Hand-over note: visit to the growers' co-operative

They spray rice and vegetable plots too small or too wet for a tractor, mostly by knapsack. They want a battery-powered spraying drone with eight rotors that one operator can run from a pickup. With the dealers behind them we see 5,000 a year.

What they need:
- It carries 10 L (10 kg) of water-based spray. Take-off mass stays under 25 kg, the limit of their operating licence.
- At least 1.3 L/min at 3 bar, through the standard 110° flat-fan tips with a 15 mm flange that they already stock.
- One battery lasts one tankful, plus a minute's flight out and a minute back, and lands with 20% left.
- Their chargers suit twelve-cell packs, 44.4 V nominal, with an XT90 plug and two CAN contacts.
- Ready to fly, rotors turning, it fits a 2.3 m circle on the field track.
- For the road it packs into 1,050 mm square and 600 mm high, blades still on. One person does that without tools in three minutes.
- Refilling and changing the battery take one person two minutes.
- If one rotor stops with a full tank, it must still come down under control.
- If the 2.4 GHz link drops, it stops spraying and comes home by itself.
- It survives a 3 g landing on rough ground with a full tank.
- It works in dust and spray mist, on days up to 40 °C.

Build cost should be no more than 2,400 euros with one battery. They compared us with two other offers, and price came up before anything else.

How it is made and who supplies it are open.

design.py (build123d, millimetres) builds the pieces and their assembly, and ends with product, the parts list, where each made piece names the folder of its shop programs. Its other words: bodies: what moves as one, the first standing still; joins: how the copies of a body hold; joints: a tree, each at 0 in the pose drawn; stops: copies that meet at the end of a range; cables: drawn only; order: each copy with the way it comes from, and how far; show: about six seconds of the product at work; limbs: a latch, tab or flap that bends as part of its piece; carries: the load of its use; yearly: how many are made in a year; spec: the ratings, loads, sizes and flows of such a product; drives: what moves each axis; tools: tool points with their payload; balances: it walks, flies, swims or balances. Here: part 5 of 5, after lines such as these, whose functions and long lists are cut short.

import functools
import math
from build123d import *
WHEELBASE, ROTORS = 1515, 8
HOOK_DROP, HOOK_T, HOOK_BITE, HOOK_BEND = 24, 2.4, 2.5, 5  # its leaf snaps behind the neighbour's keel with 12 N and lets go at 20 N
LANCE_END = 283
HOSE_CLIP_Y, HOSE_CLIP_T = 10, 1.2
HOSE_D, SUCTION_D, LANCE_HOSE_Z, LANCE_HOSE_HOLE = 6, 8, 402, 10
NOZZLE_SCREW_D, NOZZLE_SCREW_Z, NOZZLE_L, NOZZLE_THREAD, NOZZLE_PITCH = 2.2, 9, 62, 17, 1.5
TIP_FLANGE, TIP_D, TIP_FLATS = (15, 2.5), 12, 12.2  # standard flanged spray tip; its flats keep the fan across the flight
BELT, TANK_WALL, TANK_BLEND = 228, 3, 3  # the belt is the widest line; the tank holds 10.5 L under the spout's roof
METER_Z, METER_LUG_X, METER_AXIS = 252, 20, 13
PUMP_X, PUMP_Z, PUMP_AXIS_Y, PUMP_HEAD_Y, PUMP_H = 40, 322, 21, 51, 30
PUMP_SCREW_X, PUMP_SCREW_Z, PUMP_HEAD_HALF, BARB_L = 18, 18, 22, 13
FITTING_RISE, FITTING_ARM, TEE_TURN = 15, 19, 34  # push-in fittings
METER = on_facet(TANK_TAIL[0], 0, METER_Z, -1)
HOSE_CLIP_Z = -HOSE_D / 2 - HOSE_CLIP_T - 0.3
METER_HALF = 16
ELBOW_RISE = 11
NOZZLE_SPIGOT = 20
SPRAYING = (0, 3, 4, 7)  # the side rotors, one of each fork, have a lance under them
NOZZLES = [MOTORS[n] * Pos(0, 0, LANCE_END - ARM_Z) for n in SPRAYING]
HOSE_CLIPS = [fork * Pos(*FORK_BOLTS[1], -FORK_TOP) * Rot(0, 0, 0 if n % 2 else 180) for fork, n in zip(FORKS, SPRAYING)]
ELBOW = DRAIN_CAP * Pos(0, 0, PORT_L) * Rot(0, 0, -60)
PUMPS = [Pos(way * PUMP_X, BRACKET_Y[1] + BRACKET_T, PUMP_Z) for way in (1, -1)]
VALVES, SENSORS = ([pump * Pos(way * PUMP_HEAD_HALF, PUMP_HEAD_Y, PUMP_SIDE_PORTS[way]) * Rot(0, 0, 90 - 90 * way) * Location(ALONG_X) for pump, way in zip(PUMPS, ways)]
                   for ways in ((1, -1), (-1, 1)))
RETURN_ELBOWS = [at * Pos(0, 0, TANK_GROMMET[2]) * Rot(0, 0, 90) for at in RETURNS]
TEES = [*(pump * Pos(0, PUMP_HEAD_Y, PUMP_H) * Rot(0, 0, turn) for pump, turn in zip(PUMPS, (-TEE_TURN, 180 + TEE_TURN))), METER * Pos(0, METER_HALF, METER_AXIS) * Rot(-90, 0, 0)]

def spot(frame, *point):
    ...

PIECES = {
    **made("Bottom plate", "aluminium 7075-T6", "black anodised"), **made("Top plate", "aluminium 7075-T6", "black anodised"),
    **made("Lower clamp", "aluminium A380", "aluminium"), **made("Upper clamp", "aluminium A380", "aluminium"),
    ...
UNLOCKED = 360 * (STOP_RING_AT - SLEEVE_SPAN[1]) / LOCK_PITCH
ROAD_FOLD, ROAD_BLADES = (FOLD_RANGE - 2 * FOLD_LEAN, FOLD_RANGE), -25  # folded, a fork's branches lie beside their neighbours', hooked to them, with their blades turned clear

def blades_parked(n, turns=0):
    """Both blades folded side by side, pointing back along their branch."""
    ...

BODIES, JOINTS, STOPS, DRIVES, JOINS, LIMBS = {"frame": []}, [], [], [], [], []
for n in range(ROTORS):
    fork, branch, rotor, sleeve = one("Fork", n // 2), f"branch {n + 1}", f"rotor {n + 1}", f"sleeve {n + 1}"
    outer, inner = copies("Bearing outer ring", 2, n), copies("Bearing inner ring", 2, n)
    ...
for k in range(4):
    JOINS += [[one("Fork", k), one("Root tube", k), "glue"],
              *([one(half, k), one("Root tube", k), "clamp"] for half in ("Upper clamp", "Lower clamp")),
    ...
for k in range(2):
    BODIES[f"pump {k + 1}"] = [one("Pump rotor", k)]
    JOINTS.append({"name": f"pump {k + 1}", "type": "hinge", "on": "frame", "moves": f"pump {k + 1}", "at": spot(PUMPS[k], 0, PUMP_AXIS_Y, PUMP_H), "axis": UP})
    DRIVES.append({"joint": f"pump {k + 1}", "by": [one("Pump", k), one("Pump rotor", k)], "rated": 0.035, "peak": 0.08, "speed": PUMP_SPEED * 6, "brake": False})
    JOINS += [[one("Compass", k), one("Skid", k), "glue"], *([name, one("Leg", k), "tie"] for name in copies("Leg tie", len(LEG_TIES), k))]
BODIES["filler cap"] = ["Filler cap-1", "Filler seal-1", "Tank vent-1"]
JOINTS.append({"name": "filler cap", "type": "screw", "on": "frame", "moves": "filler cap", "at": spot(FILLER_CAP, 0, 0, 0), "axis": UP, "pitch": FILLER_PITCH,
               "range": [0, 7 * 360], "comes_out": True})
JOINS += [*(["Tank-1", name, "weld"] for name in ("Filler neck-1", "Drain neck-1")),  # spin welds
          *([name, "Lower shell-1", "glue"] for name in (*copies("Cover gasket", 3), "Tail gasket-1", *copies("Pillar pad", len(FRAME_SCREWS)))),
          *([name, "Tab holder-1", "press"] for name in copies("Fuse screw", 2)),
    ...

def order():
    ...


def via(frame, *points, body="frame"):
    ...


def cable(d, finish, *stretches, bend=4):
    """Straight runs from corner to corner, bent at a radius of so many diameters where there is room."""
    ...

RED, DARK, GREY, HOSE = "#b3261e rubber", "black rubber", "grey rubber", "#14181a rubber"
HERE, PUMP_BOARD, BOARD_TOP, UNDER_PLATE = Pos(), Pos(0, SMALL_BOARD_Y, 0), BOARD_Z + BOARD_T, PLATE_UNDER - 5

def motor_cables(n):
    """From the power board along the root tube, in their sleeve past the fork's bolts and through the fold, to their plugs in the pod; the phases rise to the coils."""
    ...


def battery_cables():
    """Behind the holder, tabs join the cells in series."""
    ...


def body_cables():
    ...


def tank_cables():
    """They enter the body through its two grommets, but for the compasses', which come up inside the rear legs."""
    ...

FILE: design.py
def hoses():
    """Drain, flow meter and pumps; pump 1 feeds the front nozzles and pump 2 the rear ones, under the root tubes. Each relief valve returns to the tank."""
    mouth = lambda tee, way, reach: via(tee, (way * FITTING_ARM, 0, FITTING_RISE), (way * (FITTING_ARM + reach), 0, FITTING_RISE))
    lines = [cable(SUCTION_D, HOSE, via(ELBOW, (FITTING_ARM, 0, ELBOW_RISE), (70, 0, ELBOW_RISE)), via(HERE, (80, 112, 88), (108, 146, 140), (78, 192, 186)),
                   via(METER, (0, -METER_HALF - BARB_L - 42, METER_AXIS), (0, -METER_HALF - BARB_L, METER_AXIS)), bend=8),
             *(cable(HOSE_D, HOSE, via(valve, (0, -20, 17), (0, -32, 17)), via(back, (FITTING_ARM + 10, 0, ELBOW_RISE), (FITTING_ARM, 0, ELBOW_RISE)))
               for valve, back in zip(VALVES, RETURN_ELBOWS))]
    for k, way in enumerate((-1, 1)):
        lines.append(cable(HOSE_D, HOSE, mouth(TEES[2], way, 21), via(PUMPS[k], (0, PUMP_HEAD_Y, -BARB_L - 2), (0, PUMP_HEAD_Y, -BARB_L + 3))))
    starts = [mouth(TEES[1], -1, 30) + via(HERE, (60, 206, 384), (128, 160, 400)), mouth(TEES[1], 1, 30) + via(HERE, (-124, 140, 396)),
              mouth(TEES[0], -1, 30) + via(HERE, (-60, 212, 354), (-112, 200, 358), (-136, 130, 368), (-136, -90, 382)), mouth(TEES[0], 1, 40) + via(HERE, (136, 100, 380), (136, -90, 382))]
    for n, start, clip, nozzle in zip(SPRAYING, starts, HOSE_CLIPS, NOZZLES):
        way, level = 1 if n % 2 else -1, LANCE_HOSE_Z - LANCE_END
        lines.append(cable(HOSE_D, HOSE, start, via(clip, *((way * x, HOSE_CLIP_Y, HOSE_CLIP_Z) for x in (-130, 24))),
                           via(nozzle, (-90, 0, level), (3, 0, level), (3, 0, 80), (0, 0, 50), (0, 0, NOZZLE_SPIGOT + BARB_L), body=f"branch {n + 1}"), bend=3.2))
    return lines


# Supply rails
#   44.4 V (50.4 full), 67 to 86 A in a loaded hover, 144 A for seconds: twelve cells, 150 A fuse in the plus lead, 8 AWG leads that fork to two XT90 plugs, power board. Pulling both plugs cuts all drives.
#   44.4 V, 11 A in hover and 18 A peak a rotor: a 30 A fuse and an XT30 for each on the power board, and a 14 AWG pair to the XT30 of its speed controller,
#     which measures its current, limits it to 25 A and feeds its motor by three 16 AWG phases.
#   24 V, 5 A, behind a 5 A fuse: step-down converter on the pump board, to both pumps (0.83 A rated, 1.9 A peak each), which carry their own commutation.
#   9 V, 5 A, behind a 3 A fuse: power unit, to the flight controller, antenna, radio board, three radars and two compasses, each on one lead with its data.
#   5 V, 0.1 A: a second converter on the pump board, to its processor, the flow meter and both pressure sensors.
# Signals
#   Flight controller to power board: eight throttle lines, and one line on which the speed controllers report speed, current and temperature in turn. The motors have no encoders or brakes.
#   Pump board to each pump: a speed line and a tacho line. It sets the dose by the flow meter and holds each line under 3.5 bar; the relief valves open only in a fault.
#   Commands come by two 19 dBm radios, each with its own aerial. The stop command takes the throttle to zero and switches the 24 V off: at once on the ground,
#     in the air only if the pilot holds both sticks in their corners for 3 s.
#   A lost link never stops the rotors in the air. After 0.5 s without either radio the pumps stop, and the aircraft hovers on its satellite fix and radar height;
#     after 3 s it climbs to its return height, flies to the take-off point and lands, or without a fix sinks where it is at 0.5 m/s. The rotors stop once it stands.
#     The pilot has it back as soon as the link returns. A low battery starts the same return at 20% and a landing at 10%.
#   The balance lead and thermistor end on the monitor board, which bleeds high cells and reports by CAN through the left plug's signal contacts: to the flight controller,
#     or to the charger, which charges only while the board allows it. Nothing but the fuse may cut the pack off in flight.
#   The right plug's signal contacts are bridged, which closes a loop to the flight controller.
#   The gauge's button wakes the monitor board, and the aircraft arms only while it reports and that loop is closed. A minute after the last CAN message it switches its own supply off,
#     and under 34 V its converter locks out; it then draws 27 uA, which takes ten years to empty a pack put away at 20%.
#   Leads end in XT30 and keyed plugs on the boards' sockets; each is drawn to its socket without the plug
CABLES = [*(wire for n in range(ROTORS) for wire in motor_cables(n)), *battery_cables(), *body_cables(), *tank_cables(), *hoses()]


def show():
    spin = {**{f"rotor {n + 1}": 3 * 360 for n in range(ROTORS)}, "pump 1": 3 * 360, "pump 2": 3 * 360}
    park = {joint: value for n in range(ROTORS) for joint, value in blades_parked(n, 3).items()}
    unlock = {f"lock {n + 1}": UNLOCKED for n in range(ROTORS)}
    inner, outer = ({f"fold {n + 1}": ROAD_FOLD[side] for n in range(side, ROTORS, 2)} for side in (1, 0))
    bent, sprung = ({f"hook {n + 1}": angle for n in range(ROTORS)} for angle in (HOOK_BEND, 0))
    return [{"light": True, "seconds": 0.2}, {"move": spin, "seconds": 3, "steady": True}, {"move": {**park, **unlock}, "seconds": 1.2},
            {"move": inner, "seconds": 0.9}, {"move": {**outer, **bent}, "seconds": 0.9}, {"move": sprung, "seconds": 0.1}]


FLOWS = [  # the path's first and last stretch; hoses, meter and pumps lie between the two
    {"of": "water", "bar": 0.03, "in": [0, 0, BELT], "out": spot(ELBOW, FITTING_ARM - 2, 0, ELBOW_RISE)},
    {"of": "water", "bar": 3, "in": spot(NOZZLES[0], 0, 0, NOZZLE_SPIGOT + BARB_L - 2), "out": spot(NOZZLES[0], 0, 0, -NOZZLE_L - TIP_FLANGE[1] - 3)}]

product = {
    "name": "Crop-spraying octocopter, 10 L",
    "yearly": 5000,
    "pieces": PIECES,
    "bodies": BODIES,
    "joins": JOINS,
    "joints": JOINTS,
    "stops": STOPS,
    "limbs": LIMBS,
    "drives": DRIVES,
    "tools": [{"on": "Tank-1", "at": [0, 0, BELT], "payload_kg": 10}],
    "balances": True,
    "cables": CABLES,
    "order": order(),
    "show": show(),
    "carries": [{"on": ["Tank-1"], "newtons": 98}],
    "spec": {"grams": 13800, "volts": 44.4, "watts": 3800, "flows": FLOWS},
}
